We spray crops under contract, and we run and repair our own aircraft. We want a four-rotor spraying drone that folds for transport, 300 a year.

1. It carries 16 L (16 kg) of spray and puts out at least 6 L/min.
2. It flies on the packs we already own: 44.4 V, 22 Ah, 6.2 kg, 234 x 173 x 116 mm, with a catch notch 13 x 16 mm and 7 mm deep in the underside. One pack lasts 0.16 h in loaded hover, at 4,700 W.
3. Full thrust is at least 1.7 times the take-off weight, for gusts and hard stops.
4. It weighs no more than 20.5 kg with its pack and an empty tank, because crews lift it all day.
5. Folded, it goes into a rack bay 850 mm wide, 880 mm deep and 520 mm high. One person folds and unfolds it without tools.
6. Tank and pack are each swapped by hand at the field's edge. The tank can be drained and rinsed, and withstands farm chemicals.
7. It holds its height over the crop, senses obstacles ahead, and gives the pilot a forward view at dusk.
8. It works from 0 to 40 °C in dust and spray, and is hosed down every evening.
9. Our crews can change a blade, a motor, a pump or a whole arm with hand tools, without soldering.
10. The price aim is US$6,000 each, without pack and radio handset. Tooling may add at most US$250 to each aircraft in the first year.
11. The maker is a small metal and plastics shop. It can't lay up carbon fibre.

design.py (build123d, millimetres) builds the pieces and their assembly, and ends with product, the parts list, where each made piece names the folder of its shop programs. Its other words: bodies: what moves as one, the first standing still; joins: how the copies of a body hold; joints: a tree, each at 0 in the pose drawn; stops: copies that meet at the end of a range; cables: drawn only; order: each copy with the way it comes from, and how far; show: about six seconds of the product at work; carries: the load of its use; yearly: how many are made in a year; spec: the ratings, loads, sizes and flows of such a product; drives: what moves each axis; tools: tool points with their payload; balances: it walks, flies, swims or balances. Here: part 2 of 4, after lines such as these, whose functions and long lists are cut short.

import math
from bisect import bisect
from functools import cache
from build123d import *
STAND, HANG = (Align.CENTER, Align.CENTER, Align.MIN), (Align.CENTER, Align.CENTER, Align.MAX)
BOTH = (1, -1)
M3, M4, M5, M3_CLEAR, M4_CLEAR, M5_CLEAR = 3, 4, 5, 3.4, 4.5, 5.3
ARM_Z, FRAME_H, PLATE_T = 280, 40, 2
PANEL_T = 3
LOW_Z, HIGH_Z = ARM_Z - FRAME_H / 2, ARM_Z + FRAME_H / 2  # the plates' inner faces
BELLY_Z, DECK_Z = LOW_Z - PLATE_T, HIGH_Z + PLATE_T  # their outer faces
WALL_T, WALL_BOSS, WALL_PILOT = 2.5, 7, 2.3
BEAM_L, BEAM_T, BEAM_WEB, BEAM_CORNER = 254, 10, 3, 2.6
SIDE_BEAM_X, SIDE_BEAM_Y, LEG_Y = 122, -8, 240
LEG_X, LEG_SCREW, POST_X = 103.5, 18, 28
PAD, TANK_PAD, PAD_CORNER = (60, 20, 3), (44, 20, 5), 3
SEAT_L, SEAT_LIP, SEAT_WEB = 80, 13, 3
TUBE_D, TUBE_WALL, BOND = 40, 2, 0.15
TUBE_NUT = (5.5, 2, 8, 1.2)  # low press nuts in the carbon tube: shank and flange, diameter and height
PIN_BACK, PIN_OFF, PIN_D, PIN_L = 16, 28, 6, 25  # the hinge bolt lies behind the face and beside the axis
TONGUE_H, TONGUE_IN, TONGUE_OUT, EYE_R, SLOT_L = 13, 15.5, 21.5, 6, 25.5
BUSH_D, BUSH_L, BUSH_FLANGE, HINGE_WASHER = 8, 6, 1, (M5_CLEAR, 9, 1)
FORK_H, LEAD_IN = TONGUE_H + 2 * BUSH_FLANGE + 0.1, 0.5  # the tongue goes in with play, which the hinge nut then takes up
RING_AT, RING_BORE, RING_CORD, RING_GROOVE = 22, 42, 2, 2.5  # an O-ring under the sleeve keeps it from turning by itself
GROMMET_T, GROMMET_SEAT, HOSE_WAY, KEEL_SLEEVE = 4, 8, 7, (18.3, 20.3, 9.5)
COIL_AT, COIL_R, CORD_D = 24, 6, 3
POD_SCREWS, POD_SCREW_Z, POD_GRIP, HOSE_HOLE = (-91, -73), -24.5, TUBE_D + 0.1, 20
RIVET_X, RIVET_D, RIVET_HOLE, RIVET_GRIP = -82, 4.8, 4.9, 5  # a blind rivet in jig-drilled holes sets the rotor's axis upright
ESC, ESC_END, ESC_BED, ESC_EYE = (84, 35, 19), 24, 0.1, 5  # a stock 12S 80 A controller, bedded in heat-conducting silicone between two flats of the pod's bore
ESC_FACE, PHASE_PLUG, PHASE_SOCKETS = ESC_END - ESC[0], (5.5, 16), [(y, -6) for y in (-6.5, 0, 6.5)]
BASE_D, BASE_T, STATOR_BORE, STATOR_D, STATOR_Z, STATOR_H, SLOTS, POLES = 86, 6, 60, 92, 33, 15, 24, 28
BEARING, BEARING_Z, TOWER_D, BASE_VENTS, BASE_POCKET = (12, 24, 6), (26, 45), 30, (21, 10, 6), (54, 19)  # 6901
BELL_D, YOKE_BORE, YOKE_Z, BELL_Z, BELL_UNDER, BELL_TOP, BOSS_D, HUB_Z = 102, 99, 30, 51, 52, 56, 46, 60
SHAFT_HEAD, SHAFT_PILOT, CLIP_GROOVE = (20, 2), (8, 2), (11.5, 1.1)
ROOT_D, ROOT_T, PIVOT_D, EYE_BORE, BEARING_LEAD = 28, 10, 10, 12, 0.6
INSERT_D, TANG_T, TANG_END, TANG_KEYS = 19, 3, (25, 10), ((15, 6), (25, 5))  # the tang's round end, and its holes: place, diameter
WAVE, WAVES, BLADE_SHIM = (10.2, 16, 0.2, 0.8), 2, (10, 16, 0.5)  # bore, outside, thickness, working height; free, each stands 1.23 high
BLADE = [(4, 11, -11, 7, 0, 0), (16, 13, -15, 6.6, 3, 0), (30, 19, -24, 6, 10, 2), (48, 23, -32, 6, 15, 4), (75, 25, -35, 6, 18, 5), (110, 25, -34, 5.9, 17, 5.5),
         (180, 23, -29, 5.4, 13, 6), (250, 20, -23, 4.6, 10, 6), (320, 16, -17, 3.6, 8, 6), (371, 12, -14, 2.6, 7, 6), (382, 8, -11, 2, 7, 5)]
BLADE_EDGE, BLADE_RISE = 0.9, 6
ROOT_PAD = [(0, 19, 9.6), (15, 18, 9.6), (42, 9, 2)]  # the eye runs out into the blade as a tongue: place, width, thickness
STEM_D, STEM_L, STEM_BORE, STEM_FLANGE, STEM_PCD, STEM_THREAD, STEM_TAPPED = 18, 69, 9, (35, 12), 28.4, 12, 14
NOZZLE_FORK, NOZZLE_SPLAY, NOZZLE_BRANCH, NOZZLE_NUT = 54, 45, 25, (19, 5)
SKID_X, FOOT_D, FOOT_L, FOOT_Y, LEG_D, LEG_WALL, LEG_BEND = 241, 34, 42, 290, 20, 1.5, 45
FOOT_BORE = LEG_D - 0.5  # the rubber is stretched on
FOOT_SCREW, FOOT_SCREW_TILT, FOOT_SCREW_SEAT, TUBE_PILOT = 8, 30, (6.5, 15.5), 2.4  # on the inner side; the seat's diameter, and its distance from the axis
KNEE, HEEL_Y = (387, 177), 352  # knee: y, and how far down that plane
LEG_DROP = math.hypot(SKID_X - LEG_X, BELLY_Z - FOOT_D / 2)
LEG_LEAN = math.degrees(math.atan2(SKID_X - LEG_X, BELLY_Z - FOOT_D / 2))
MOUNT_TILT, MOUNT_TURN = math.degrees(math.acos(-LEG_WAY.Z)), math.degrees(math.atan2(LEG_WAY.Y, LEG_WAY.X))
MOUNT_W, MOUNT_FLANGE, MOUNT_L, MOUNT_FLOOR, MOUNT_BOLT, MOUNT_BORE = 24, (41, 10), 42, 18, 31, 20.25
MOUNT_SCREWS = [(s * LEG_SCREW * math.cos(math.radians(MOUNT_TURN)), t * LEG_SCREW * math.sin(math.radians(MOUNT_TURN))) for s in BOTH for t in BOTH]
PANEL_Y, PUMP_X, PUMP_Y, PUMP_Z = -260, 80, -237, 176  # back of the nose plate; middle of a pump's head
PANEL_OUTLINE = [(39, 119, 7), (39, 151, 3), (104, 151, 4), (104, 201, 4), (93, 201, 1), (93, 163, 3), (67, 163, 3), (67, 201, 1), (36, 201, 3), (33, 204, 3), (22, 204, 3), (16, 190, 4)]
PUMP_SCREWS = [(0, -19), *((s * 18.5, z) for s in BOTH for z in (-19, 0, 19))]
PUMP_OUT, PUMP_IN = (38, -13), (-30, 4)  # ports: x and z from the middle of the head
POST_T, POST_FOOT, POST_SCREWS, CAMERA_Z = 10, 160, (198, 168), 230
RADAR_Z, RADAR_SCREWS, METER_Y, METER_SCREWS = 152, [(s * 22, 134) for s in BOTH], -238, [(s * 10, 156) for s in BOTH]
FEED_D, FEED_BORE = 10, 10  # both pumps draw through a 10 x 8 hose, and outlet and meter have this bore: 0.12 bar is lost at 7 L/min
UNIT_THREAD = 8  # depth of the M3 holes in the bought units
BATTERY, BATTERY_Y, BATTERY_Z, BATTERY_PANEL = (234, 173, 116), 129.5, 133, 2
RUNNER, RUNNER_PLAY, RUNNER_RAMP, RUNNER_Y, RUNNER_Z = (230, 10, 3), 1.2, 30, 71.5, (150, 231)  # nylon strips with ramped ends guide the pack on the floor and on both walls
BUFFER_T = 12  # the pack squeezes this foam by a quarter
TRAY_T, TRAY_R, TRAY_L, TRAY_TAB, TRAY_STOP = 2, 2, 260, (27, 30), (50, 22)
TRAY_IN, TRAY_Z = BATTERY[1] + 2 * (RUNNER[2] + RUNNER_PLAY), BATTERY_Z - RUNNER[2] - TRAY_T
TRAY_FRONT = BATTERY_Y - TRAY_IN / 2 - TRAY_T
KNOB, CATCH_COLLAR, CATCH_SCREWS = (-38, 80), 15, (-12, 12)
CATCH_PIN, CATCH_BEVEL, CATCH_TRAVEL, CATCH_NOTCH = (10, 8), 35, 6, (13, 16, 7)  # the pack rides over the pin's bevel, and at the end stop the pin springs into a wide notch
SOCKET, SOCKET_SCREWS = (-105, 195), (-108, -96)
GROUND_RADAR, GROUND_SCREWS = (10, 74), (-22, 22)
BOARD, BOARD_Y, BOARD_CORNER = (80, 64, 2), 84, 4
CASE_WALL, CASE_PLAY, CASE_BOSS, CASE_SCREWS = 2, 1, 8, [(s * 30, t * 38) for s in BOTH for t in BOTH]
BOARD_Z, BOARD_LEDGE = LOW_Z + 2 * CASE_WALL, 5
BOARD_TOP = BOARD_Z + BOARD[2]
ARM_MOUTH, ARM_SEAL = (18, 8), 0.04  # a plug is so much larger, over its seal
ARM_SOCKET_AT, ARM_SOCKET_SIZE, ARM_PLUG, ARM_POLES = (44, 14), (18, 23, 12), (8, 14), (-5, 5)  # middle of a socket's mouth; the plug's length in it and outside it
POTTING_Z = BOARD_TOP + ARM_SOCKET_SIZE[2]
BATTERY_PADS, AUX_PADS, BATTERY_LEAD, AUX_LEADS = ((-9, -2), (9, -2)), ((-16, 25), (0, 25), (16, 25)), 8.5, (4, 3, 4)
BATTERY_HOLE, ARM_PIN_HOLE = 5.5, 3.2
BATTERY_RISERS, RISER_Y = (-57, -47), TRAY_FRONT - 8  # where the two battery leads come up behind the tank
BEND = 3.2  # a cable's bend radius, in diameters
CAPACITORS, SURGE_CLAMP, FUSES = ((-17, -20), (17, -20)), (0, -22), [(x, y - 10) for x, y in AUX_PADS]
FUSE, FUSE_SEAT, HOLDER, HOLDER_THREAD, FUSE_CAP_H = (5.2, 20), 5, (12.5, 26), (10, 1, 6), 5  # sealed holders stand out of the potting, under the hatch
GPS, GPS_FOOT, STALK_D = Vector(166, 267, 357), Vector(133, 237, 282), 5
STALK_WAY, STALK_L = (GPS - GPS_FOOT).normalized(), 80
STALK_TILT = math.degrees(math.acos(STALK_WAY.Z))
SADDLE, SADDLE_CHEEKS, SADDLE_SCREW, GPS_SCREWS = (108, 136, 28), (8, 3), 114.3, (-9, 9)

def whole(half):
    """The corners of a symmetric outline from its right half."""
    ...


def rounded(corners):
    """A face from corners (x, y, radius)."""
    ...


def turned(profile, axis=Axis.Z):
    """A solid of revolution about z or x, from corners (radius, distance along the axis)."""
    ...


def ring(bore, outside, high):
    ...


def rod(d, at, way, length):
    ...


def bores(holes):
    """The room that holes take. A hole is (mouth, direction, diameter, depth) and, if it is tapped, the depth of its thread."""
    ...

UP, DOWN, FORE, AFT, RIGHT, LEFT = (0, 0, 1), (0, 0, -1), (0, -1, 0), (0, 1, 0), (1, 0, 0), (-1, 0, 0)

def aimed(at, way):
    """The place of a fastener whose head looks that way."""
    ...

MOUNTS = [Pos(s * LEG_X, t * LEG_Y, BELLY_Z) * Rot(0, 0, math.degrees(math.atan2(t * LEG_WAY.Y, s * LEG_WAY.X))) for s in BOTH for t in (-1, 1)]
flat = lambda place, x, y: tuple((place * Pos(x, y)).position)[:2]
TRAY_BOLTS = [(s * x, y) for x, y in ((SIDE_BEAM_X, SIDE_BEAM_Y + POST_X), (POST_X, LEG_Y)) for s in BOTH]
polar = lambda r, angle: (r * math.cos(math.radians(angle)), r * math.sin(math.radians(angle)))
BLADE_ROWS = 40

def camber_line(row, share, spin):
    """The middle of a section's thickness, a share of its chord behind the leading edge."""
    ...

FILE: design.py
def blade_form(spin):
    """A blade along x without its pivot hole; spin 1 leads with +y."""
    shares, sections = [0, 0.04, 0.12, 0.25, 0.4, 0.55, 0.7, 0.85, 1], []
    for row in eased(BLADE, BLADE_ROWS):
        thick = [BLADE_EDGE + 2.9 * s**0.5 * (1 - s) ** 1.3 * (row[3] - BLADE_EDGE) for s in shares]
        over, under = ([camber_line(row, s, spin) + (0, 0, side * t / 2) for s, t in zip(shares, thick)] for side in BOTH)
        sections.append(Wire([Edge.make_spline(over, parameters=[s**0.7 for s in shares]), Edge.make_line(over[-1], under[-1]), Edge.make_spline(under, parameters=[s**0.7 for s in shares]).reversed(), Edge.make_line(under[0], over[0])]))
    tongue = [Wire.make_polygon([(x, s * (w / 2 - 0.1 * t * abs(k)), s * k * t / 2) for s in BOTH for k in (-1, 0, 1)]) for x, w, t in ROOT_PAD]
    with BuildPart() as form:
        add(Solid.make_loft(sections))
        add(Solid.make_loft(tongue, ruled=True))
        add(turned([(0, -ROOT_T / 2), (ROOT_D / 2 - 0.2, -ROOT_T / 2), (ROOT_D / 2, 0), (ROOT_D / 2 - 0.2, ROOT_T / 2), (0, ROOT_T / 2)]))
    return form.part


def tang_outline():
    (end, across), r = TANG_END, INSERT_D / 2
    slope = math.asin((r - across / 2) / end)
    with BuildSketch() as outline:
        Circle(r)
        with Locations((end, 0)):
            Circle(across / 2)
        Polygon(*((x + k * math.sin(slope), s * k * math.cos(slope)) for x, k, s in ((0, r, -1), (end, across / 2, -1), (end, across / 2, 1), (0, r, 1))), align=None)
    return outline.sketch.face()


def make_root_insert():
    with BuildPart() as insert:
        extrude(tang_outline(), TANG_T / 2, both=True)
        Cylinder(INSERT_D / 2, ROOT_T)
        for x, d in ((0, EYE_BORE), *TANG_KEYS):
            with Locations((x, 0)):
                Hole(d / 2)
    return insert.part


def blade(spin):
    with BuildPart() as piece:
        add(blade_form(spin))
        add(make_root_insert(), mode=Mode.SUBTRACT)
        Hole(EYE_BORE / 2)
    return piece.part


def make_ccw_blade():
    return blade(1)


def make_cw_blade():
    return blade(-1)


STEM_OUTSIDE = [(STEM_D / 2 - 0.5, -STEM_L), (STEM_D / 2, 0.5 - STEM_L), (STEM_D / 2, -STEM_FLANGE[1]), (STEM_FLANGE[0] / 2, -STEM_FLANGE[1]), (STEM_FLANGE[0] / 2, 0)]
STEM_HOLES = [((s * STEM_PCD / 2, 0, 0), DOWN, M3_CLEAR, STEM_FLANGE[1]) for s in BOTH]


def make_nozzle_stem():
    end, core = STEM_TAPPED - STEM_L, STEM_THREAD / 2 - 0.5
    with BuildPart() as stem:
        add(turned(STEM_OUTSIDE + [(HOSE_HOLE / 2, 0), (HOSE_HOLE / 2, -GROMMET_SEAT), (STEM_BORE / 2, -GROMMET_SEAT), (STEM_BORE / 2, end + 4), (core, end + 3.7), (core, end), (STEM_THREAD / 2, end), (STEM_THREAD / 2, -STEM_L)]))
        add(bores(STEM_HOLES), mode=Mode.SUBTRACT)
    return stem.part


# ---------------------------------------------------------------- landing gear
def leg_corners():
    """The tube's centre line in its own plane, x along the skid."""
    top, knee = Vector(LEG_Y, 0), Vector(KNEE[0], -KNEE[1])
    half = [top + (knee - top).normalized() * MOUNT_FLOOR, knee, Vector(HEEL_Y, -LEG_DROP)]
    return half + [Vector(-p.X, p.Y) for p in half[::-1]]


LEG_PLACES = [Pos(s * LEG_X, 0, BELLY_Z) * Rot(0, 0, 90 * s) * Rot(90 - LEG_LEAN, 0, 0) for s in BOTH]
MOUNT_AXIS = Vector(math.sin(math.radians(MOUNT_TILT)), 0, -math.cos(math.radians(MOUNT_TILT)))
MOUNT_CROSS = aimed(MOUNT_AXIS * MOUNT_BOLT + (0, MOUNT_W / 2, 0), AFT)
LEG_HOLES = []
for mount in MOUNTS[:2]:
    across = Plane(LEG_PLACES[0].inverse() * mount * MOUNT_CROSS)
    LEG_HOLES.append((across.origin - across.z_dir * (MOUNT_W - LEG_D) / 2, -across.z_dir, M4_CLEAR, LEG_D))
FEET = [Pos(s * SKID_X, t * FOOT_Y, FOOT_D / 2) * Rot(0, s * (FOOT_SCREW_TILT - 90), 0) * Rot(90, 0, 0) * Rot(0, 90 - 90 * t, 0) for s in BOTH for t in BOTH]  # z along the skid, y along the screw
for foot in FEET[:2]:
    pilot = Plane(LEG_PLACES[0].inverse() * foot * aimed((0, LEG_D / 2, FOOT_SCREW), AFT))
    LEG_HOLES.append((pilot.origin, -pilot.z_dir, TUBE_PILOT, 2 * LEG_WALL))


def make_landing_frame():
    corners = leg_corners()
    with BuildPart() as frame:
        with BuildLine() as path:
            FilletPolyline(*corners, radius=LEG_BEND)
        with BuildSketch(Plane(corners[0], z_dir=corners[1] - corners[0])):
            Circle(LEG_D / 2)
            Circle(LEG_D / 2 - LEG_WALL, mode=Mode.SUBTRACT)
        sweep(path=path.line)
        add(bores(LEG_HOLES), mode=Mode.SUBTRACT)
    return frame.part


MOUNT_HOLES = [((*p, 0), DOWN, M5, MOUNT_FLANGE[1], MOUNT_FLANGE[1]) for p in MOUNT_SCREWS] + [(MOUNT_AXIS * MOUNT_L, -MOUNT_AXIS, MOUNT_BORE, MOUNT_L - MOUNT_FLOOR), (MOUNT_CROSS.position, FORE, M4_CLEAR, MOUNT_W)]


def make_leg_mount():
    (s, _, c), half, (wide, thick) = MOUNT_AXIS, MOUNT_W / 2 + 0.5, MOUNT_FLANGE
    toe = half / -c
    with BuildPart() as mount:
        with BuildSketch(Plane.XZ):
            add(rounded([(-toe, 0, 0), (toe, 0, 0), (MOUNT_L * s - half * c, MOUNT_L * c + half * s, 1), (MOUNT_L * s + half * c, MOUNT_L * c - half * s, 1), (-toe - thick * s / c, -thick, 5.2), (-toe, -thick, 0)]))
        extrude(amount=MOUNT_W / 2, both=True)
        Box(2 * toe, wide, thick, align=HANG)
        add(bores(MOUNT_HOLES), mode=Mode.SUBTRACT)
    return mount.part


def make_skid_foot():
    r, end = FOOT_D / 2, FOOT_L / 2
    half = [(r - 2, 2), (r, 3), (r, end - 8), (r - 3, end - 5), (r - 3.5, end), (FOOT_BORE / 2, end)]
    with BuildPart() as foot:
        add(turned(half + [(x, -z) for x, z in half[::-1]]))
        add([rod(M3, (0, 0, FOOT_SCREW), AFT, r), rod(FOOT_SCREW_SEAT[0], (0, FOOT_SCREW_SEAT[1], FOOT_SCREW), AFT, r)], mode=Mode.SUBTRACT)
    return foot.part


# ---------------------------------------------------------------- nose, battery tray and aerials
def panel_holes():
    return [(s * PUMP_X + x, PUMP_Z + z) for s in BOTH for x, z in PUMP_SCREWS] + [(s * POST_X, z) for s in BOTH for z in POST_SCREWS] + RADAR_SCREWS + METER_SCREWS


def make_nose_plate():
    with BuildPart() as plate:
        with BuildSketch():
            add(rounded(whole(PANEL_OUTLINE)))
            with Locations(*panel_holes()):
                Circle(M3_CLEAR / 2, mode=Mode.SUBTRACT)
        extrude(amount=PANEL_T)
    return plate.part


POST_HOLES = [((-LEG_Y, BELLY_Z, POST_T / 2), FORE, M5, 16, 12.5), ((PANEL_Y, CAMERA_Z, POST_T / 2), RIGHT, M3_CLEAR, POST_T)] + [((PANEL_Y, z, POST_T / 2), RIGHT, M3, POST_T, POST_T) for z in POST_SCREWS]


def make_nose_post():
    back, heel = PANEL_Y + POST_T, 7 - LEG_Y
    with BuildPart() as post:
        with BuildSketch():
            add(rounded([(PANEL_Y, POST_FOOT, 2), (back, POST_FOOT, 2), (back, BELLY_Z - 20, 4), (heel, BELLY_Z - 20, 3), (heel, BELLY_Z, 1), (PANEL_Y, BELLY_Z, 1)]))
        extrude(amount=POST_T)
        add(bores(POST_HOLES), mode=Mode.SUBTRACT)
    return post.part


def tray_cutouts():
    """Windows and holes: in the floor (x, y), and in the front and rear walls (x, z)."""
    window = lambda x, y, w, h: Pos(x, y) * RectangleRounded(w, h, 8, mode=Mode.PRIVATE).face()
    hole = lambda x, y, d: Pos(x, y) * Face(Wire.make_circle(d / 2))
    floor = [window(x, BATTERY_Y + 18, 76, 92) for x in (-44, 44)] + [hole(GROUND_RADAR[0] + x, GROUND_RADAR[1], M3_CLEAR) for x in GROUND_SCREWS]
    floor += [hole(*KNOB, CATCH_COLLAR + 0.2)] + [hole(KNOB[0], KNOB[1] + y, M4_CLEAR) for y in CATCH_SCREWS]
    rear = [window(x, sum(RUNNER_Z) / 2, 82, 66) for x in (-47, 47)]
    return floor, rear + [hole(x, SOCKET[1], M3_CLEAR) for x in SOCKET_SCREWS], rear


TAB_IN, REAR_TAB, WALL_DROP = 100, 45, 10


def make_battery_tray():
    t, r, front, rear = TRAY_T, TRAY_R, TRAY_FRONT, TRAY_FRONT + TRAY_IN + 2 * TRAY_T
    stop, cuts = BATTERY[0] / 2, tray_cutouts()
    with BuildPart() as tray:
        with BuildSketch(Plane.YZ):
            add(rounded([(front - TRAY_TAB[0], BELLY_Z, 0), (front + t, BELLY_Z, r + t), (front + t, TRAY_Z + t, r), (rear - t, TRAY_Z + t, r), (rear - t, BELLY_Z, r + t), (rear + TRAY_TAB[1], BELLY_Z, 0),
                         (rear + TRAY_TAB[1], BELLY_Z - t, 0), (rear, BELLY_Z - t, r), (rear, TRAY_Z, r + t), (front, TRAY_Z, r + t), (front, BELLY_Z - t, r), (front - TRAY_TAB[0], BELLY_Z - t, 0)]))
        extrude(amount=TRAY_L / 2, both=True)
        with Locations((0, front, BELLY_Z - WALL_DROP)):  # two tabs remain of the front flange, one of the rear
            Box(2 * TAB_IN, 3 * TRAY_TAB[0], 2 * WALL_DROP, align=STAND, mode=Mode.SUBTRACT)
        with Locations(*[(s * (REAR_TAB + TRAY_L / 2), rear, BELLY_Z - WALL_DROP) for s in BOTH]):
            Box(TRAY_L, 3 * TRAY_TAB[1], 2 * WALL_DROP, align=STAND, mode=Mode.SUBTRACT)
        with Locations((stop - r - t, BATTERY_Y, TRAY_Z)):  # relief round the end stop
            Box(TRAY_L, TRAY_STOP[0] + 3 * t, 4 * t, align=(Align.MIN, Align.CENTER, Align.CENTER), mode=Mode.SUBTRACT)
        with BuildSketch(Plane.XZ.offset(-BATTERY_Y)):
            add(rounded([(stop - r - t, TRAY_Z, 0), (stop + t, TRAY_Z, r + t), (stop + t, TRAY_Z + TRAY_STOP[1], 0), (stop, TRAY_Z + TRAY_STOP[1], 0), (stop, TRAY_Z + t, r), (stop - r - t, TRAY_Z + t, 0)]))
        extrude(amount=TRAY_STOP[0] / 2, both=True)
        for plane, faces in zip((Plane.XY.offset(TRAY_Z), Plane.XZ.offset(-front - t), Plane.XZ.offset(-rear)), cuts):
            extrude([plane * f for f in faces], t, dir=plane.z_dir, mode=Mode.SUBTRACT)
        add(bores([((*p, BELLY_Z), DOWN, M5_CLEAR, t) for p in TRAY_BOLTS]), mode=Mode.SUBTRACT)
    return tray.part


def make_battery_runner():
    with BuildPart() as runner:
        with BuildSketch(Plane.XZ):
            Trapezoid(RUNNER[0], RUNNER[2], RUNNER_RAMP, align=(Align.CENTER, Align.MIN))
        extrude(amount=RUNNER[1] / 2, both=True)
    return runner.part


def stalk_way(side):
    return Vector(side * STALK_WAY.X, STALK_WAY.Y, STALK_WAY.Z)


def stalk_socket(floor, way):
    """The room for one end of the stalk. Its floor is level, like the stalk's mitred end, so the mast goes together only one way round."""
    return rod(STALK_D + 2 * BOND, floor - way * STALK_D, way, 35).split(Plane(floor, z_dir=(0, 0, way.Z)))


def aerial_foot(side):
    """A saddle that one screw clamps on the end of the rear beam, with a socket for the stalk."""
    at, way = Vector(side * GPS_FOOT.X, GPS_FOOT.Y, GPS_FOOT.Z), stalk_way(side)
    (inner, outer, high), (fore, aft) = SADDLE, SADDLE_CHEEKS
    with BuildPart() as foot:
        with Locations((side * (inner + outer) / 2, LEG_Y + (aft - fore) / 2, LOW_Z)):
            Box(outer - inner, BEAM_T + fore + aft, high, align=STAND)
        add(rod(11, at - way * 4, way, 16))
        with Locations((0, LEG_Y, ARM_Z)):
            Box(BEAM_L + 2 * BOND, BEAM_T + 2 * BOND, FRAME_H, mode=Mode.SUBTRACT)
        with Locations((0, LEG_Y, LOW_Z)):  # the front cheek clears a leg screw's head
            Box(BEAM_L, 2 * BEAM_T, 4, align=(Align.CENTER, Align.MAX, Align.MIN), mode=Mode.SUBTRACT)
        screw_at = (side * SADDLE_SCREW, LEG_Y, ARM_Z)
        add([stalk_socket(at, way), rod(M3_CLEAR, screw_at, AFT, BEAM_T + aft), rod(WALL_PILOT, screw_at, FORE, BEAM_T + fore)], mode=Mode.SUBTRACT)
    return foot.part


def make_left_aerial_foot():
    return aerial_foot(1)


def make_right_aerial_foot():
    return aerial_foot(-1)


def make_aerial_stalk():
    level = Vector(0, 0, 1).rotate(Axis.Y, -STALK_TILT)
    with BuildPart() as stalk:
        with Locations((0, 0, STALK_L / 2)):
            Cylinder(STALK_D / 2, STALK_L + 2 * STALK_D)
        split(bisect_by=Plane((0, 0, 0), z_dir=level))
        split(bisect_by=Plane((0, 0, STALK_L), z_dir=-level))
    return stalk.part


def make_aerial_head():
    way = Vector(0, 0, 1).rotate(Axis.Y, STALK_TILT)
    with BuildPart() as head:
        add(rod(9, way * 6, -way, 27))
        split(bisect_by=Plane.XY, keep=Keep.BOTTOM)
        Cylinder(13, 2, align=HANG)
        add([stalk_socket(way * (STALK_L - (GPS - GPS_FOOT).length), -way)] + [rod(M3_CLEAR, (0, y, 0), DOWN, 2) for y in GPS_SCREWS], mode=Mode.SUBTRACT)
    return head.part


# ---------------------------------------------------------------- potted power board: x and y run from its middle
ARM_SOCKETS = [Pos(s * ARM_SOCKET_AT[0], t * ARM_SOCKET_AT[1], (BOARD_TOP + POTTING_Z) / 2) * Rot(0, 0, 90 - 90 * s) for t in (-1, 1) for s in BOTH]  # each mouth looks along its x
ARM_PINS = [[flat(socket, 4 - ARM_SOCKET_SIZE[0], pole) for pole in ARM_POLES] for socket in ARM_SOCKETS]


def make_power_board():
    with BuildPart() as board:
        with BuildSketch():
            RectangleRounded(*BOARD[:2], BOARD_CORNER)
            for places, d in ((BATTERY_PADS, BATTERY_HOLE), ([pin for pins in ARM_PINS for pin in pins], ARM_PIN_HOLE)):
                with Locations(*places):
                    Circle(d / 2, mode=Mode.SUBTRACT)
        extrude(amount=BOARD[2])
    return board.part


def case_outline(grown):
    return RectangleRounded(BOARD[0] + 2 * grown, BOARD[1] + 2 * grown, BOARD_CORNER + grown, mode=Mode.PRIVATE)


def socket_rooms():
    return [place * Box(*ARM_SOCKET_SIZE, align=(Align.MAX, Align.CENTER, Align.CENTER), mode=Mode.PRIVATE) for place in ARM_SOCKETS]


def case_hollow():
    """The room in the case, above its floor and the four ledges that the board lies on."""
    with BuildPart() as hollow:
        with BuildSketch(Plane.XY.offset(LOW_Z + CASE_WALL)):
            add(case_outline(CASE_PLAY))
        extrude(amount=POTTING_Z - LOW_Z - CASE_WALL)
        with Locations((0, 0, BOARD_Z)), GridLocations(*BOARD[:2], 2, 2):
            Box(2 * BOARD_LEDGE, 2 * BOARD_LEDGE, CASE_WALL, align=HANG, mode=Mode.SUBTRACT)
    return hollow.part


def make_board_case():
    with BuildPart() as tray:
        with BuildSketch(Plane.XY.offset(LOW_Z)):
            add(case_outline(CASE_PLAY + CASE_WALL))
            with Locations(*CASE_SCREWS):
                Circle(CASE_BOSS / 2)
        extrude(amount=POTTING_Z - LOW_Z)
        add([case_hollow(), *socket_rooms()], mode=Mode.SUBTRACT)
        add([rod(WALL_PILOT, (*p, LOW_Z), UP, 10) for p in CASE_SCREWS], mode=Mode.SUBTRACT)
    return tray.part


def make_potting():
    """Polyurethane that fills the case round the board, its parts, the pins of sockets and fuse holders and the soldered ends of its leads."""
    with BuildPart() as potting:
        add(case_hollow())
        with BuildSketch(Plane.XY.offset(BOARD_Z)):
            add(case_outline(0))
        extrude(amount=BOARD[2], mode=Mode.SUBTRACT)
        add(socket_rooms(), mode=Mode.SUBTRACT)
        for places, size in ((CAPACITORS, (11, 13, 11)), ([SURGE_CLAMP], (7, 10, 3))):
            with Locations(*[(*p, BOARD_TOP) for p in places]):
                Box(*size, align=STAND, mode=Mode.SUBTRACT)
        add([rod(HOLDER[0], (*p, BOARD_TOP), UP, HOLDER[1]) for p in FUSES], mode=Mode.SUBTRACT)
        add([rod(d + 0.2, (*p, BOARD_TOP), UP, POTTING_Z - BOARD_TOP) for p, d in zip(AUX_PADS, AUX_LEADS)], mode=Mode.SUBTRACT)
        for (x, y), riser in zip(BATTERY_PADS, BATTERY_RISERS):  # these two bend toward their risers from the board up
            pad, way = Vector(x, y, BOARD_TOP), Vector(riser - x, RISER_Y - BOARD_Y - y).normalized()
            add(Solid.revolve(Face(Wire.make_circle(BATTERY_LEAD / 2 + 0.2, Plane(pad))), 45, Axis(pad + way * BEND * BATTERY_LEAD, Vector(UP).cross(way))), mode=Mode.SUBTRACT)
    return potting.part


def make_fuse_holder():
    (d, high), (mouth, _, deep), bore = HOLDER, HOLDER_THREAD, FUSE[0] / 2 + 0.1
    with BuildPart() as holder:
        add(turned([(0, 0), (d / 2, 0), (d / 2, high), (mouth / 2, high), (mouth / 2, high - deep - 1), (bore, high - deep - 1), (bore, FUSE_SEAT), (0, FUSE_SEAT)]))
    return holder.part


def make_fuse_cap():
    """Its sealing face on z = 0."""
    r, (mouth, _, deep), bore, floor = HOLDER[0] / 2, HOLDER_THREAD, FUSE[0] / 2 + 0.05, FUSE_SEAT + FUSE[1] - HOLDER[1]
    with BuildPart() as cap:
        add(turned([(0, floor), (bore, floor), (bore, -deep), (mouth / 2, -deep), (mouth / 2, 0), (r, 0), (r, FUSE_CAP_H - 0.5), (r - 0.5, FUSE_CAP_H), (0, FUSE_CAP_H)]))
        with Locations((0, 0, FUSE_CAP_H)):  # driver's slot
            Box(8, 1.2, 1.5, align=HANG, mode=Mode.SUBTRACT)
    return cap.part


def make_fuse():
    with BuildPart() as fuse:
        Cylinder(FUSE[0] / 2, FUSE[1], align=STAND)
    return fuse.part


def keyed_section(wide, high):
    """A plug's section, with two corners cut off so that it goes in only one way."""
    return Plane.YZ * rounded([(wide / 2, -high / 2, 1), (wide / 2, high / 2, 1), (3 - wide / 2, high / 2, 0), (-wide / 2, high / 2 - 3, 0), (-wide / 2, 3 - high / 2, 0), (3 - wide / 2, -high / 2, 0)])


def make_arm_socket():
    with BuildPart() as socket:
        Box(*ARM_SOCKET_SIZE, align=(Align.MAX, Align.CENTER, Align.CENTER))
        extrude(keyed_section(*ARM_MOUTH), ARM_PLUG[0], dir=LEFT, mode=Mode.SUBTRACT)
    return socket.part


def make_arm_plug():  # it passes flat through the fold's windows, and straight on through the stub
    with BuildPart() as plug:
        extrude(keyed_section(*(v + ARM_SEAL for v in ARM_MOUTH)), ARM_PLUG[0], dir=LEFT)
        extrude(keyed_section(*(v + 2 for v in ARM_MOUTH)), ARM_PLUG[1], dir=RIGHT)
    return plug.part


# ---------------------------------------------------------------- tank
TANK_Z, TANK_WALL = DECK_Z + TANK_PAD[2], 2.8  # underside of the shoulder
# Roof, a row at each y: height of the ridge, then (x, z) of the handle's edge, its foot, the inner crease, the valley, the outer crease, the scoop, and the run-out
ROOF = [
    (-322, 330, (25, 327), (50, 324), (84, 319), (104, 316), (124, 313), (150, 310), (195, 304)),
    (-305, 356, (25, 353), (50, 350), (84, 345), (104, 341), (124, 337), (150, 332), (195, 322)),
    (-281, 385, (25, 379), (50, 372), (84, 363), (104, 357), (124, 351), (150, 344), (195, 332)),
    (-256, 408, (25, 399), (50, 389), (84, 376), (104, 368), (124, 361), (150, 352), (195, 338)),
    (-220, 432, (25, 421), (50, 409), (84, 393), (104, 382), (124, 373), (150, 362), (195, 343)),
    (-170, 454, (24, 446), (46, 428), (80, 410), (100, 392), (122, 381), (150, 368), (195, 349)),
    (-135, 464, (23, 459), (42, 424), (77, 410), (91, 388), (118, 380), (150, 369), (195, 354)),
    (-108, 466, (23, 462), (40, 420), (75, 408), (87, 386), (113, 380), (145, 367), (195, 356)),
    (-60, 454, (22, 451), (40, 416), (72, 406), (84, 385), (109, 379), (122, 348), (195, 330)),
    (0, 436, (22, 434), (40, 414), (68, 405), (81, 385), (107, 378), (120, 343), (195, 322)),
    (60, 424, (22, 422), (40, 411), (62, 405), (78, 386), (105, 378), (120, 348), (195, 330)),
    (84, 421, (22, 420), (40, 407), (61, 402), (78, 386), (105, 380), (121, 352), (195, 338)),
    (112, 400, (22, 399), (40, 398), (60, 396), (80, 386), (104, 382), (122, 357), (195, 340)),
    (170, 396, (22, 395), (40, 394), (58, 392), (79, 388), (99, 385), (118, 363), (195, 343)),
    (235, 393, (22, 392), (40, 391), (56, 389), (72, 386), (88, 382), (106, 358), (195, 332)),
    (296, 382, (22, 381), (38, 380), (53, 378), (68, 374), (84, 369), (104, 345), (195, 323)),
]
# Half the plan from nose to tail, (x, y, length of the corner's blend): at the foot, and at the belt line
TANK_FOOT = [(0, -307, 40), (106, -285, 22), (157, -213, 34), (171, -116, 14), (126, -54, 24), (122, 70, 44), (134, 178, 34), (74, 250, 30), (0, 262, 30)]
TANK_BELT = [(0, -316, 40), (111, -289, 22), (162, -214, 34), (179, -110, 14), (135, -52, 24), (132, 62, 44), (158, 176, 34), (80, 268, 30), (0, 282, 30)]
FLARE = [(TANK_Z, 0), (330, 0.75), (355, 1), (380, 0.9), (405, 0.8), (430, 0.7), (455, 0.6), (480, 0.5)]  # z, and the share of the way from foot to belt
TANK_EDGE, TANK_HEM = 11, 6
SUMP_TOP, SUMP_FLOOR, SUMP_Z, SUMP_R, SUMP_Y = (184, 198), (152, 178), 129, 26, -76  # the part that hangs through the frame
SUMP_PLAY = 1  # to the rubber seats, so a moulding that is 1 % large still drops in
OPENING, BELLY_OPENING = [v + 2 * (SEAT_WEB + SUMP_PLAY) for v in SUMP_TOP], (188, 202)
# Two sprung pins lock the tank down: its tapered sump pushes them back, and they drop into its pockets 2 before it is seated
LATCH_X, LATCH_Z, LATCH_BLOCK, LATCH_THREAD, LATCH_HEX, LATCH_KNOB = 112.5, 236, (12, 36, 35), (16, 1.5, 26), (19, 8), (31, 29)
LATCH_PIN, LATCH_TRAVEL, LATCH_POCKET, LATCH_PLAY, POCKET_FLOOR = 8, 8, (30, 18), 2, 75
LATCH_SCREWS = [(s * (LATCH_X - LATCH_BLOCK[0] / 2), SUMP_Y + t * 12) for s in BOTH for t in BOTH]
WELL, WELL_Y, WELL_Z = (72, 92), -111, 115  # the low spot that drains
GRIP = [(0, 106, 25, 427), (28, 120, 32, 429), (62, 160, 50, 438)]  # hand hole: x, length, height, z of its middle
GRIP_Y, GRIP_TILT, GRIP_EDGE = -90, -8, 5
FILLER_TILT = 8
FILLER = Pos(0, 154, 414) * Rot(-FILLER_TILT, 0, 0)  # underside of the filler cap
FILLER_D, FILLER_H, FILLER_BORE = 102, 12.5, 84
NECK_PITCH, NECK_LEAD, NECK_RELIEF, NECK_SPIGOT, NECK_STEP = 4, 1.5, 3, 2.5, 4
DRAIN = Pos(0, -94, WELL_Z - NECK_RELIEF) * Rot(180, 0, 0)
DRAIN_D, DRAIN_H, DRAIN_BORE = 40, 8.5, 21
CAP_RIM = (4, 1.2)  # round the filler cap's crown: width, height
CAP_WALL, GASKET_T, GASKET_ROOM = 3, 4, 3.2  # a closed cap squeezes its gasket
CAP_SEAT, CAP_LAND = 8, 0.2  # the gasket lies on one turned land under the crown: its width and height
STRAINER_SEAT, VENT_STEM, VENT_HOLES = (90, 2), 3, (4.5, 2.5, 4)
FILLER_DEEP, DRAIN_DEEP = (high + GASKET_ROOM + CAP_LAND for high in (FILLER_H, DRAIN_H))
CAP_RECESS, CAP_RUNOUT = 6, 5  # the thread runs out into the gasket's recess, so far short of the crown
OUTLET, LEVEL = (14, -136), (-14, -136)  # two welded bosses, into which the fittings screw from outside
PORT_THREAD, PORT_PITCH, PORT_BOSS, PORT_HOLE, PORT_FLANGE, PORT_GASKET, PORT_ROOM = 16, 1.5, (26, 8), 21, 22, 2, 1.6
PORT_Z = WELL_Z - PORT_BOSS[1] - PORT_ROOM  # where the fittings' flanges lie
G14 = (13.16, 1.337)  # pipe thread G1/4


def eased(rows, count):
    """Rows at even steps of their first number, on curves through the given ones that never overshoot."""
    rates = [[(v - u) / (b[0] - a[0]) for u, v in zip(a, b)] for a, b in zip(rows, rows[1:])]
    slopes = [rates[0], *([2 * p * q / (p + q) if p * q > 0 else 0 for p, q in zip(a, b)] for a, b in zip(rates, rates[1:])), rates[-1]]
    out = []
    for i in range(count):
        at = rows[0][0] + (rows[-1][0] - rows[0][0]) * i / (count - 1)
        k = min(bisect([r[0] for r in rows], at) - 1, len(rows) - 2)
        h = rows[k + 1][0] - rows[k][0]
        t = (at - rows[k][0]) / h
        out.append([(1 + 2 * t) * (1 - t) ** 2 * a + t * (1 - t) ** 2 * h * p + t * t * (3 - 2 * t) * b + t * t * (t - 1) * h * q for a, b, p, q in zip(rows[k], rows[k + 1], slopes[k], slopes[k + 1])])
    return out

def tank_roof(wall):
    """All that lies under the sculpted roof, or a wall's thickness below it."""
    rows = eased([(y, 0, ridge, *(v for node in nodes for v in node)) for y, ridge, *nodes in ROOF], 42)
    net = [[Vector(x, r[0], z) for x, z in zip(r[1::2], r[2::2])] for r in rows]
    net = [[Vector(-p.X, p.Y, p.Z) for p in row[:0:-1]] + row for row in net]
    blend, sections = 5, []
    for k, row in enumerate(net):
        fore, aft = net[max(k - 1, 0)], net[min(k + 1, len(net) - 1)]
        poles = []
        for i in range(len(row) - 1):
            way = (row[i + 1] - row[i]).normalized()
            for j, step in ((i, blend * (i > 0)), (i + 1, -blend * (i < len(row) - 2))):
                run = aft[j] - fore[j]
                sink = run.cross(way).normalized() * wall
                poles.append(row[j] + way * step + sink - run * (sink.Y / run.Y))
            if i < len(row) - 2:
                poles.append(None)
        for i in range(2, len(poles), 3):
            corner = row[i // 3 + 1]
            a, b = (corner - row[i // 3]).normalized(), (row[i // 3 + 2] - corner).normalized()
            poles[i] = (poles[i - 1] + poles[i + 1]) / 2 + (a - b) * (blend / 2 - wall * (a.Z - b.Z) * 0.2)
        top = Edge.make_bspline(poles, [0] * 3 + list(range(len(poles) - 2)) + [len(poles) - 3] * 3, 3)
        left, right = poles[0], poles[-1]
        sections.append(Wire([top, *Wire.make_polygon([right, (right.X, right.Y, 280), (left.X, left.Y, 280), left], close=False).edges()]))
    return Solid.make_loft(sections)


def tank_plan(z, share, inset):
    """The tank's outline at one height."""
    half = [(a[0] + (b[0] - a[0]) * share, a[1] + (b[1] - a[1]) * share, a[2]) for a, b in zip(TANK_FOOT, TANK_BELT)]
    corners, poles = [(Vector(x, y, z), blend) for x, y, blend in whole(half)], []
    for (before, _), (at, blend), (after, _) in zip(corners[-1:] + corners, corners, corners[1:] + corners[:1]):
        a, b = (at - before).normalized(), (after - at).normalized()
        m, n = Vector(-a.Y, a.X) * inset, Vector(-b.Y, b.X) * inset
        poles += [at - a * blend + m, at + (m + n) / (1 + a.dot(b)), at + b * blend + n]
    return Wire([Edge.make_bspline(poles[-4:] + poles[:-4], list(range(len(poles) + 1)), 3, periodic=True)])


def latch_pocket(side, wall):
    """A dent in the sump's side, whose lower ledge lies under the latch's pin."""
    (length, high), middle = LATCH_POCKET, LATCH_Z - LATCH_PIN / 2 - LATCH_PLAY + LATCH_POCKET[1] / 2
    with BuildPart() as pocket:
        for x, grown in ((POCKET_FLOOR - wall, wall), (LATCH_X, wall + 0.8)):
            with BuildSketch(Plane.YZ.offset(side * x)), Locations((SUMP_Y, middle)):
                RectangleRounded(length + 2 * grown, high + 2 * grown, 4 + grown)
        loft()
        fillet(pocket.edges().group_by(Axis.X)[0 if side > 0 else -1], 1.2 + wall)
    return pocket.part


@cache
def tank_form(wall):
    """The tank's outside (wall 0), or the room in it."""
    with BuildPart() as form:
        add(Solid.make_loft([tank_plan(z + wall * (1 if z == TANK_Z else 0.6), share + wall * 0.018 * (z == TANK_Z), wall) for z, share in FLARE]))
        add(tank_roof(wall), mode=Mode.INTERSECT)
        fillet(form.edges().sort_by(Axis.Z)[-1], TANK_EDGE - wall)
        fillet(form.faces().filter_by(GeomType.PLANE).edges(), TANK_HEM - wall)
        rings = [Plane.YZ.offset(s * x) * Pos(GRIP_Y, z) * Rot(0, 0, GRIP_TILT) * Wire.make_ellipse(length / 2 + wall * 1.1, high / 2 + wall * 1.05) for s, rows in ((-1, GRIP[::-1]), (1, GRIP[1:])) for x, length, high, z in rows]
        add(Solid.make_loft(rings), mode=Mode.SUBTRACT)
        fillet(form.edges(Select.NEW), GRIP_EDGE - wall)
        with BuildPart() as sump:
            for z, (w, d) in ((SUMP_Z + wall, SUMP_FLOOR), (TANK_Z + TANK_HEM, SUMP_TOP)):
                with BuildSketch(Plane.XY.offset(z)), Locations((0, SUMP_Y)):
                    RectangleRounded(w - 2 * wall, d - 2 * wall, SUMP_R - wall)
            loft()
            fillet(sump.edges().group_by(Axis.Z)[0], 9 - wall)
        fillet([e for e in form.edges() if abs(e.center().Z - TANK_Z - wall) < 0.01 and e.length < SUMP_TOP[1]], 1.5 + wall)
        with BuildPart() as well:
            for z, (w, d) in ((WELL_Z + wall, WELL), (SUMP_Z + 5, (WELL[0] + 50, WELL[1] + 4))):
                with BuildSketch(Plane.XY.offset(z)), Locations((0, WELL_Y)):
                    RectangleRounded(w - (0.96 if z < SUMP_Z else 3.3) * wall, d - 2 * wall, 16 - wall)
            loft()
            fillet(well.edges().group_by(Axis.Z)[0], 6 - wall)
        fillet(form.edges(Select.NEW), 1 + wall)
        for s in BOTH:
            add(latch_pocket(s, wall), mode=Mode.SUBTRACT)
            fillet(form.edges(Select.NEW), 1.5)
        with Locations(FILLER * Pos(0, 0, -NECK_RELIEF - wall)):
            Cylinder(FILLER_D / 2 + 2 - wall, 28, align=HANG)
        fillet(form.edges(Select.NEW), 2.5 + wall)
        fillet(form.faces().filter_by(GeomType.PLANE).sort_by(Axis.Z)[-1].edges(), 4 - wall / 2)
    return form.part


TANK_PORTS = [(place * Pos(0, 0, -NECK_RELIEF), bore + NECK_STEP) for place, bore in ((FILLER, FILLER_BORE), (DRAIN, DRAIN_BORE))]
TANK_PORTS += [(aimed((*p, WELL_Z), DOWN), PORT_HOLE) for p in (OUTLET, LEVEL)]


def make_tank():
    """The outer and the inner skin, joined through the four ports."""
    plugs = [place * Pos(0, 0, -TANK_WALL - 1) * Solid.make_cylinder(d / 2, TANK_WALL + 2) for place, d in TANK_PORTS]
    skins = [face for wall in (0, TANK_WALL) for face in tank_form(wall).faces()]
    skins = [face.cut(*plugs).face() if face.geom_type == GeomType.PLANE else face for face in skins]
    rims = [Face.extrude(place * Edge.make_circle(d / 2), -Plane(place).z_dir * TANK_WALL) for place, d in TANK_PORTS]
    with BuildPart() as tank:
        add(Solid(Shell(skins + rims)))
    return tank.part


def neck(thread, bore, high):  # these are turned, and spin-welded on their shoulders
    r, spigot, low = thread / 2, (bore + NECK_STEP) / 2, -NECK_RELIEF - NECK_SPIGOT
    with BuildPart() as piece:
        add(turned([(bore / 2, high), (r - NECK_LEAD, high), (r, high - NECK_LEAD), (r, -NECK_RELIEF), (spigot, -NECK_RELIEF), (spigot, low), (bore / 2, low)]))
    return piece.part


def make_filler_neck():
    with BuildPart() as piece:
        add(neck(FILLER_D, FILLER_BORE, FILLER_H))
        with Locations((0, 0, FILLER_H)):  # the strainer hangs below the sealing face
            Hole(STRAINER_SEAT[0] / 2, STRAINER_SEAT[1])
    return piece.part


def make_drain_neck():
    return neck(DRAIN_D, DRAIN_BORE, DRAIN_H)


PORT_OUTSIDE = [(PORT_BOSS[0] / 2 - 1, PORT_BOSS[1]), (PORT_BOSS[0] / 2, PORT_BOSS[1] - 1), (PORT_BOSS[0] / 2, 0), (PORT_HOLE / 2, 0), (PORT_HOLE / 2, -NECK_SPIGOT)]


def make_port_boss():
    """Spin-welded on the tank's outside, which is z = 0; the gasket seals on its turned face."""
    with BuildPart() as boss:
        add(turned([(PORT_THREAD / 2, PORT_BOSS[1]), *PORT_OUTSIDE, (PORT_THREAD / 2, -NECK_SPIGOT)]))
    return boss.part


def screw_cap(thread, deep, ribs):
    """A ribbed cap, its mouth on z = 0."""
    r, top, seat = thread / 2 + CAP_WALL, deep + CAP_WALL, thread / 2 - CAP_SEAT
    with BuildPart() as cap:
        add(turned([(thread / 2, 0), (r + 0.2, 0), (r - 0.2, top - 1), (r - 1.2, top), (0, top), (0, deep), (seat - CAP_LAND, deep), (seat, deep - CAP_LAND), (thread / 2, deep - CAP_LAND)]))
        with PolarLocations(r - 0.5, ribs):
            Cone(1.4, 1, top - 2, align=STAND)
    return cap.part


def make_filler_cap():
    (wide, high), r, top = CAP_RIM, FILLER_D / 2 + CAP_WALL - 1.2, FILLER_DEEP + CAP_WALL
    with BuildPart() as cap:
        add(screw_cap(FILLER_D, FILLER_DEEP, 32))
        add(turned([(r, top), (r - high / 2, top + high), (r - wide + high, top + high), (r - wide, top)]))
        Hole(VENT_STEM / 2)  # for the vent valve
        with PolarLocations(VENT_HOLES[0], VENT_HOLES[2]):
            Hole(VENT_HOLES[1] / 2)
    return cap.part


def make_drain_cap():
    return screw_cap(DRAIN_D, DRAIN_DEEP, 36)


def make_filler_gasket():
    return ring(FILLER_BORE, FILLER_D + 0.4, GASKET_T)


def make_drain_gasket():
    return ring(DRAIN_BORE, DRAIN_D + 0.4, GASKET_T)


def make_port_gasket():
    return ring(PORT_THREAD, PORT_FLANGE, PORT_GASKET)


def tank_seat_section():
    """A rubber channel over the top plate's edge: u runs outward from that edge, z from the plate's top."""
    return [(-SEAT_WEB, TANK_PAD[2] - 2), (2 - SEAT_WEB, TANK_PAD[2]), (SEAT_LIP, TANK_PAD[2]), (SEAT_LIP, 0), (0, 0), (0, -PLATE_T), (6, -PLATE_T), (6, -PLATE_T - 2), (-SEAT_WEB, -PLATE_T - 2)]


def make_tank_seat():
    with BuildPart() as seat:
        with BuildSketch(Plane.YZ):
            Polygon(*tank_seat_section()[::-1], align=None)
        extrude(amount=SEAT_L / 2, both=True)
    return seat.part


def pad(length, width, thick):
    with BuildPart() as piece:
        with BuildSketch():
            RectangleRounded(length, width, PAD_CORNER)
        extrude(amount=thick)
    return piece.part


def make_tank_pad():  # carries the tank clear of the bolts' heads
    return pad(*TANK_PAD)


def make_damping_pad():
    return pad(*PAD)


def make_battery_buffer():  # presses the pack on to its runners, through a facing of slip tape
    return pad(*PAD[:2], BUFFER_T)


LATCH_HOLES = [((-LATCH_BLOCK[0] / 2, y - SUMP_Y, BELLY_Z - LATCH_Z), DOWN, M4, 13, 10) for _, y in LATCH_SCREWS[:2]] + [((0, 0, 0), LEFT, LATCH_THREAD[0], LATCH_BLOCK[0], LATCH_BLOCK[0])]


def make_latch_block():
    """About the pin's axis, on the face that the plunger seats on."""
    with BuildPart() as block:
        with Locations((0, 0, BELLY_Z - LATCH_Z)):
            Box(*LATCH_BLOCK, align=(Align.MAX, Align.CENTER, Align.MAX))
        add(bores(LATCH_HOLES), mode=Mode.SUBTRACT)
    return block.part


# ---------------------------------------------------------------- bought units
def make_stator():
    with BuildPart() as stack:
        with BuildSketch(Plane.XY.offset(STATOR_Z)):
            Circle(STATOR_BORE / 2 + 3)
            with PolarLocations(STATOR_D / 2 - 0.15, SLOTS):
                Rectangle(14, 4, align=(Align.MAX, Align.CENTER))
                Rectangle(1.5, 9.5, align=(Align.MAX, Align.CENTER))
            Circle(STATOR_BORE / 2, mode=Mode.SUBTRACT)
        extrude(amount=STATOR_H)
    return stack.part


def make_windings():
    inner = STATOR_BORE / 2 + 3.2
    with BuildPart() as coils:
        with BuildSketch(Plane.YZ.offset(inner), mode=Mode.PRIVATE) as turn, Locations((0, STATOR_Z + STATOR_H / 2)):
            RectangleRounded(8.2, STATOR_H + 5.6, 3)
            Rectangle(4, STATOR_H, mode=Mode.SUBTRACT)
        coil = extrude(Plane.YZ.offset(inner) * turn.sketch_local.face(), 10.8, dir=RIGHT, mode=Mode.PRIVATE)
        with PolarLocations(0, SLOTS):
            add(coil)
        add(turned([(inner + 1, STATOR_Z - 2.4), (inner + 4, STATOR_Z - 2.4), (inner + 4, STATOR_Z - 0.6), (inner + 1, STATOR_Z - 0.6)]))
    return coils.part


def make_magnet_ring():
    with BuildPart() as ring:
        add(turned([(YOKE_BORE / 2, YOKE_Z), (BELL_D / 2, YOKE_Z), (BELL_D / 2, BELL_Z), (YOKE_BORE / 2, BELL_Z)]))
        with BuildSketch(Plane.XY.offset(STATOR_Z)), PolarLocations(STATOR_D / 2 + 0.6, POLES):
            Rectangle(3.2, 8.6, align=(Align.MIN, Align.CENTER))
        extrude(amount=STATOR_H)
    return ring.part


def make_bearing_inner():
    return ring(BEARING[0], 15.8, BEARING[2])


def make_bearing_outer():
    return ring(16, BEARING[1], BEARING[2])


def make_circlip():
    inner, lug, gap, wide, hole, back = CLIP_GROOVE[0] / 2, 3.3, 3.3, 3.4, 1.7, 1.8
    across = (gap + wide) / 2
    with BuildPart() as clip:
        with BuildSketch() as outline:
            with Locations((0, 0.2 * back)):
                Circle(inner + 0.8 * back)
            with Locations(*[(s * across, -0.6 * inner) for s in BOTH]):
                Rectangle(wide, inner + lug, align=(Align.CENTER, Align.MAX))
            Circle(inner + lug, mode=Mode.INTERSECT)
            Circle(inner, mode=Mode.SUBTRACT)
            Rectangle(gap, inner + 2 * lug, align=(Align.CENTER, Align.MAX), mode=Mode.SUBTRACT)
            fillet(outline.vertices(), 0.15 * back)
            with Locations(*[(s * across, -math.sqrt((inner + lug - hole) ** 2 - across**2)) for s in BOTH]):
                Circle(hole / 2, mode=Mode.SUBTRACT)
        extrude(amount=1)
    return clip.part


def make_hinge_bolt():
    """A shoulder screw, the underside of its head on z = 0."""
    r, neck, tip = PIN_D / 2 - 0.01, -PIN_L - 2.4, -PIN_L - 9.5
    with BuildPart() as bolt:
        add(turned([(0, tip), (2, tip), (M5 / 2, tip + 0.5), (M5 / 2, neck), (1.93, neck), (1.93, -PIN_L), (r - 0.2, -PIN_L), (r, 0.2 - PIN_L), (r, -2), (2.82, -2), (2.82, 0), (5, 0), (5, 4.1), (4.6, 4.5), (0, 4.5)]))
        with BuildSketch(Plane.XY.offset(4.5)):
            RegularPolygon(1.5, 6, major_radius=False)
        extrude(amount=-2.4, mode=Mode.SUBTRACT)
    return bolt.part


def make_hinge_bush():
    """The underside of its flange on z = 0."""
    r, end = BUSH_D / 2, BUSH_FLANGE - BUSH_L
    with BuildPart() as bush:
        add(turned([(PIN_D / 2, end), (r - 0.3, end), (r, end + 0.5), (r, 0), (EYE_R, 0), (EYE_R, BUSH_FLANGE - 0.2), (EYE_R - 0.2, BUSH_FLANGE), (PIN_D / 2 + 0.3, BUSH_FLANGE), (PIN_D / 2, BUSH_FLANGE - 0.3)]))
    return bush.part


def make_pod_rivet():
    """A blind rivet as it is set, with the end of its mandrel; the underside of its head on z = 0."""
    r, back = RIVET_D / 2, -RIVET_GRIP
    with BuildPart() as rivet:
        add(turned([(0, 0.6), (1.5, 0.6), (1.5, 2), (3.2, 1.6), (5, 0.7), (5, 0), (r, 0), (r, back), (3.2, back - 0.6), (3.5, back - 2), (2.6, back - RIVET_D), (2.2, back - RIVET_D), (1.4, back - 6.7), (0, back - 6.7)]))
    return rivet.part


def make_latch_body():
    """An index plunger, the underside of its hexagon on z = 0."""
    d, _, length = LATCH_THREAD
    with BuildPart() as body:
        Cylinder(d / 2, length, align=HANG)
        chamfer(body.edges().group_by(Axis.Z)[0], 0.9)
        with BuildSketch():
            RegularPolygon(LATCH_HEX[0] / 2, 6, major_radius=False)
        extrude(amount=LATCH_HEX[1])
        Hole(LATCH_PIN / 2 + 0.03)
    return body.part


def make_latch_pin():
    """The plunger's pin, out as far as it goes, with its knob."""
    pin_r, tip, r, low = LATCH_PIN / 2, -LATCH_THREAD[2] - LATCH_TRAVEL, LATCH_KNOB[0] / 2, LATCH_HEX[1] + 0.3
    top = low + LATCH_KNOB[1]
    with BuildPart() as pin:
        add(turned([(0, tip), (pin_r - 0.6, tip), (pin_r, tip + 0.6), (pin_r, low), (r - 6, low), (r - 6, low + 8), (r - 4, low + 13), (r, low + 17), (r, top - 7), (r - 4, top - 2), (r - 10, top), (0, top)]))
    return pin.part


CATCH_FLANGE, CATCH_H, CATCH_IN = (18, 34, 6), 12, BATTERY_Z - TRAY_Z - 0.5  # its collar passes through the tray and ends just under the pack


def make_catch_body():
    """A flanged spring latch, its flange's face on z = 0."""
    with BuildPart() as body:
        with BuildSketch():
            RectangleRounded(*CATCH_FLANGE[:2], 5)
        extrude(amount=CATCH_FLANGE[2])
        add([rod(CATCH_FLANGE[0] - 1, (0, 0, 0), UP, CATCH_H), rod(CATCH_COLLAR, (0, 0, 0), DOWN, CATCH_IN)])
        Box(CATCH_PIN[0] + 0.1, CATCH_PIN[1] + 0.1, 3 * CATCH_H, mode=Mode.SUBTRACT)
        add([rod(M4, (0, y, 0), UP, CATCH_FLANGE[2]) for y in CATCH_SCREWS], mode=Mode.SUBTRACT)
    return body.part


def make_catch_pin():
    """Out as far as it goes; its bevel looks toward the tray's open end."""
    half, low, tip = CATCH_PIN[0] / 2, CATCH_H + 0.3, -CATCH_IN - CATCH_TRAVEL
    with BuildPart() as pin:
        with BuildSketch(Plane.XZ):
            Polygon((-half, low), (-half, -CATCH_IN), (CATCH_TRAVEL / math.tan(math.radians(CATCH_BEVEL)) - half, tip), (half, tip), (half, low), align=None)
        extrude(amount=CATCH_PIN[1] / 2, both=True)
        add(turned([(0, low), (8, low), (8, low + 3), (11, low + 5), (11, low + 9), (10, low + 10), (0, low + 10)]))
    return pin.part


def make_sleeve_ring():
    with BuildPart() as o_ring:
        Torus((RING_BORE + RING_CORD) / 2, RING_CORD / 2)
    return o_ring.part


TUBE_NUT_R = math.sqrt((TUBE_D / 2 - TUBE_WALL) ** 2 - (TUBE_NUT[2] / 2) ** 2)  # where its flange seats in the bore


def make_tube_nut():
    shank, long, flange, thick = TUBE_NUT
    with BuildPart() as piece:
        add(turned([(M4 / 2, long), (shank / 2, long), (shank / 2, 0), (flange / 2, 0), (flange / 2, 0.6 - thick), (flange / 2 - 0.6, -thick), (M4 / 2, -thick)]))
    return piece.part


def make_root_bearing():
    lead = BEARING_LEAD * math.tan(math.radians(20))
    with BuildPart() as bush:
        Cylinder(EYE_BORE / 2, ROOT_T, align=STAND)
        chamfer(bush.edges().filter_by(GeomType.CIRCLE), BEARING_LEAD, lead, reference=bush.faces().filter_by(GeomType.CYLINDER)[0])
        Cylinder(PIVOT_D / 2, 3 * ROOT_T, mode=Mode.SUBTRACT)
        chamfer(bush.edges().filter_by(GeomType.CIRCLE).filter_by(lambda e: abs(e.radius - PIVOT_D / 2) < 0.01), 0.2)
        with Locations((0, -EYE_BORE / 2, 0)):
            Box(0.1 + 0.008 * EYE_BORE, EYE_BORE, 3 * ROOT_T, mode=Mode.SUBTRACT)  # the joint, which lies away from the blade's pull
    return bush.part


def make_wave_washer():
    """At its working height, its three lower crests on z = 0."""
    bore, outside, thick, high = WAVE
    rim = lambda d: Edge.make_spline([(*polar(d / 2, a), (high - thick) / 2 * (1 + math.cos(math.radians(3 * a)))) for a in range(0, 360, 10)], periodic=True)
    with BuildPart() as washer:
        extrude(Face.make_surface_from_curves(rim(bore), rim(outside)), amount=thick, dir=UP)
    return washer.part


def make_speed_controller():
    with BuildPart() as esc:
        with BuildSketch(Plane.YZ.offset(ESC_FACE)):
            RectangleRounded(*ESC[1:], 1)
        extrude(amount=ESC[0])
        add([rod(6, (ESC_END, s * 11, 4), RIGHT, 4) for s in BOTH])  # its position lamps
        with BuildSketch():  # the lug that takes the shock cord
            with Locations((ESC_FACE, 0)):
                SlotCenterToCenter(2 * ESC_EYE, 8)
            with Locations((ESC_FACE - ESC_EYE, 0)):
                Circle(CORD_D / 2 + 0.5, mode=Mode.SUBTRACT)
        extrude(amount=1, both=True)
        add([rod(PHASE_PLUG[0], (ESC_END, *p), LEFT, PHASE_PLUG[1] / 2) for p in PHASE_SOCKETS], mode=Mode.SUBTRACT)
    return esc.part


def make_phase_plug():
    with BuildPart() as plug:
        Cylinder(PHASE_PLUG[0] / 2, PHASE_PLUG[1])
        chamfer(plug.edges().filter_by(GeomType.CIRCLE), LEAD_IN)
    return plug.part


NOZZLE_SHANK = NOZZLE_NUT[1] + 2  # a turn and more of thread is left for aiming the head, which its nut then locks
NOZZLE_TIPS = [Pos(0, 0, -NOZZLE_FORK) * Rot(0, 180 - s * NOZZLE_SPLAY, 0) * Pos(0, 0, NOZZLE_BRANCH) for s in BOTH]


def make_nozzle_body():
    with BuildPart() as body:
        add(turned([(0, STEM_THREAD), (STEM_THREAD / 2, STEM_THREAD), (STEM_THREAD / 2, -NOZZLE_SHANK), (8, -NOZZLE_SHANK), (8, -16), (10, -18), (10, -40), (8, -42), (8, -46), (11, -48), (11, -58), (6, -63), (0, -63)]))
        add([rod(16, (0, 0, -28), AFT, 14), rod(23, (0, 12, -28), AFT, 11)])  # drip valve
        add([rod(14, tip.position, -Plane(tip).z_dir, NOZZLE_BRANCH) for tip in NOZZLE_TIPS])
        add([rod(4, (0, 0, STEM_THREAD), DOWN, STEM_THREAD + NOZZLE_FORK), rod(6.1, (0, 0, STEM_THREAD), DOWN, 10)] + [rod(3, tip.position, -Plane(tip).z_dir, NOZZLE_BRANCH) for tip in NOZZLE_TIPS], mode=Mode.SUBTRACT)
    return body.part


def make_nozzle_cap():
    with BuildPart() as cap:
        add(turned([(1.5, 0), (7.1, 0), (7.1, -3), (11.5, -3), (11.5, 9), (8, 11), (8, 15), (4, 15), (4, 17), (0.6, 17), (0.6, 14), (1.5, 13)]))
        with Locations((11.5, 0, 4), (-11.5, 0, 4)):
            Box(7, 4, 12)
    return cap.part


def pump(side):
    """A diaphragm pump, upright, about the middle of its head; its outlet looks to that side."""
    face = PANEL_Y - PUMP_Y
    with BuildPart() as unit:
        with BuildSketch(Plane.XY.offset(-24)):
            RectangleRounded(47, -2 * face, 2)
        extrude(amount=48)
        add(turned([(0, 24), (20, 24), *(p for z in range(26, 57, 3) for p in ((20, z), (22, z), (22, z + 1.6), (20, z + 1.6))), (20, 58), (0, 58)]))  # finned motor
        with Locations((0, 0, -24)):
            Box(40, 36, 16, align=HANG)  # pressure switch
        add(turned([(0, -40), (2, -40), (2, -46), (3.5, -47), (3.5, -49), (0, -49)]))
        with BuildSketch(Plane.XZ.offset(-face)):
            with Locations((0, 5)):
                RectangleRounded(25, 35, 3.5)
        extrude(amount=PANEL_T + 1)
        with BuildSketch(Plane.XZ.offset(-face + PANEL_T + 1)):
            with Locations((0, 14)):
                RectangleRounded(23, 13, 4)
            with Locations((-side * 6, -6)):
                Circle(5.5)
            for s in BOTH:
                with Locations((s * 8, -1)):
                    Rectangle(3.5, 19, rotation=s * 8)
        extrude(amount=3)
        add([rod(17, (0, 0, PUMP_OUT[1]), (side, 0, 0), PUMP_OUT[0]), rod(17, (0, 0, PUMP_IN[1]), (-side, 0, 0), -PUMP_IN[0]), rod(15, (0, 0, 15), (side, 0, 0), 35)])
        add([rod(G14[0], (side * PUMP_OUT[0], 0, PUMP_OUT[1]), (-side, 0, 0), 9), rod(G14[0], (side * PUMP_IN[0], 0, PUMP_IN[1]), (side, 0, 0), 9), rod(32, (0, 0, 30), UP, 24), rod(6.1, (0, 0, 16), UP, 42)], mode=Mode.SUBTRACT)
        add([rod(6, (side * PUMP_OUT[0], 0, PUMP_OUT[1]), (-side, 0, 0), PUMP_OUT[0]), rod(6, (side * PUMP_IN[0], 0, PUMP_IN[1]), (side, 0, 0), -PUMP_IN[0]), rod(24, (0, 0, PUMP_OUT[1] - 4), UP, 25)], mode=Mode.SUBTRACT)
        add([rod(M3, (x, face, z), AFT, UNIT_THREAD) for x, z in PUMP_SCREWS], mode=Mode.SUBTRACT)
    return unit.part


def make_left_pump():
    return pump(1)


def make_right_pump():
    return pump(-1)


def make_pump_rotor():
    with BuildPart() as rotor:
        add(turned([(0, 16.05), (3, 16.05), (3, 31), (15, 31), (15, 53), (3, 53), (3, 58), (0, 58)]))
    return rotor.part


COLLAR_SEAT = 18.5  # from a push-in fitting's origin to its mouth
PUSH_IN = [(6.9, 18), (6.3, COLLAR_SEAT), (5, COLLAR_SEAT), (5, 12.5), (4.1, 12.5), (4.1, 2.5), (3, 2.5)]  # the mouth for an 8 mm hose
PORT_STUD, PORT_HEX, SENSOR_TAIL = 11, 5, 8  # a tank fitting's thread lies under z = 0, its flange and hexagon above
FEED_BODY, FEED_H, FEED_INSERT, FEED_COLLAR, FEED_ORIFICE = 16.8, 21, 18, 3, 7.5  # a push-in for the feed hose
ELBOW_DROP = 18
ELBOW = Pos(0, 0, ELBOW_DROP) * Rot(0, 90, 0) * Pos(0, 0, 6)  # the outlet's swivelling push-in


def make_hose_fitting():
    with BuildPart() as body:
        add(turned([(3, -7), (G14[0] / 2 - 0.6, -7), (G14[0] / 2, -6.4), (G14[0] / 2, 0), (6.9, 0), *PUSH_IN]))
        with BuildSketch():
            RegularPolygon(8, 6, major_radius=False)
            Circle(6, mode=Mode.SUBTRACT)
        extrude(amount=5)
    return body.part


def feed_mouth(bore):
    """The body of a push-in for the feed hose, standing on z = 0."""
    r, hose, stop = FEED_BODY / 2, FEED_D / 2, FEED_H - FEED_INSERT
    return turned([(bore / 2, 0), (r, 0), (r, FEED_H - 0.6), (r - 0.6, FEED_H), (hose + 1, FEED_H), (hose + 1, FEED_H - 6), (hose + 0.1, FEED_H - 6), (hose + 0.1, stop), (bore / 2, stop)])
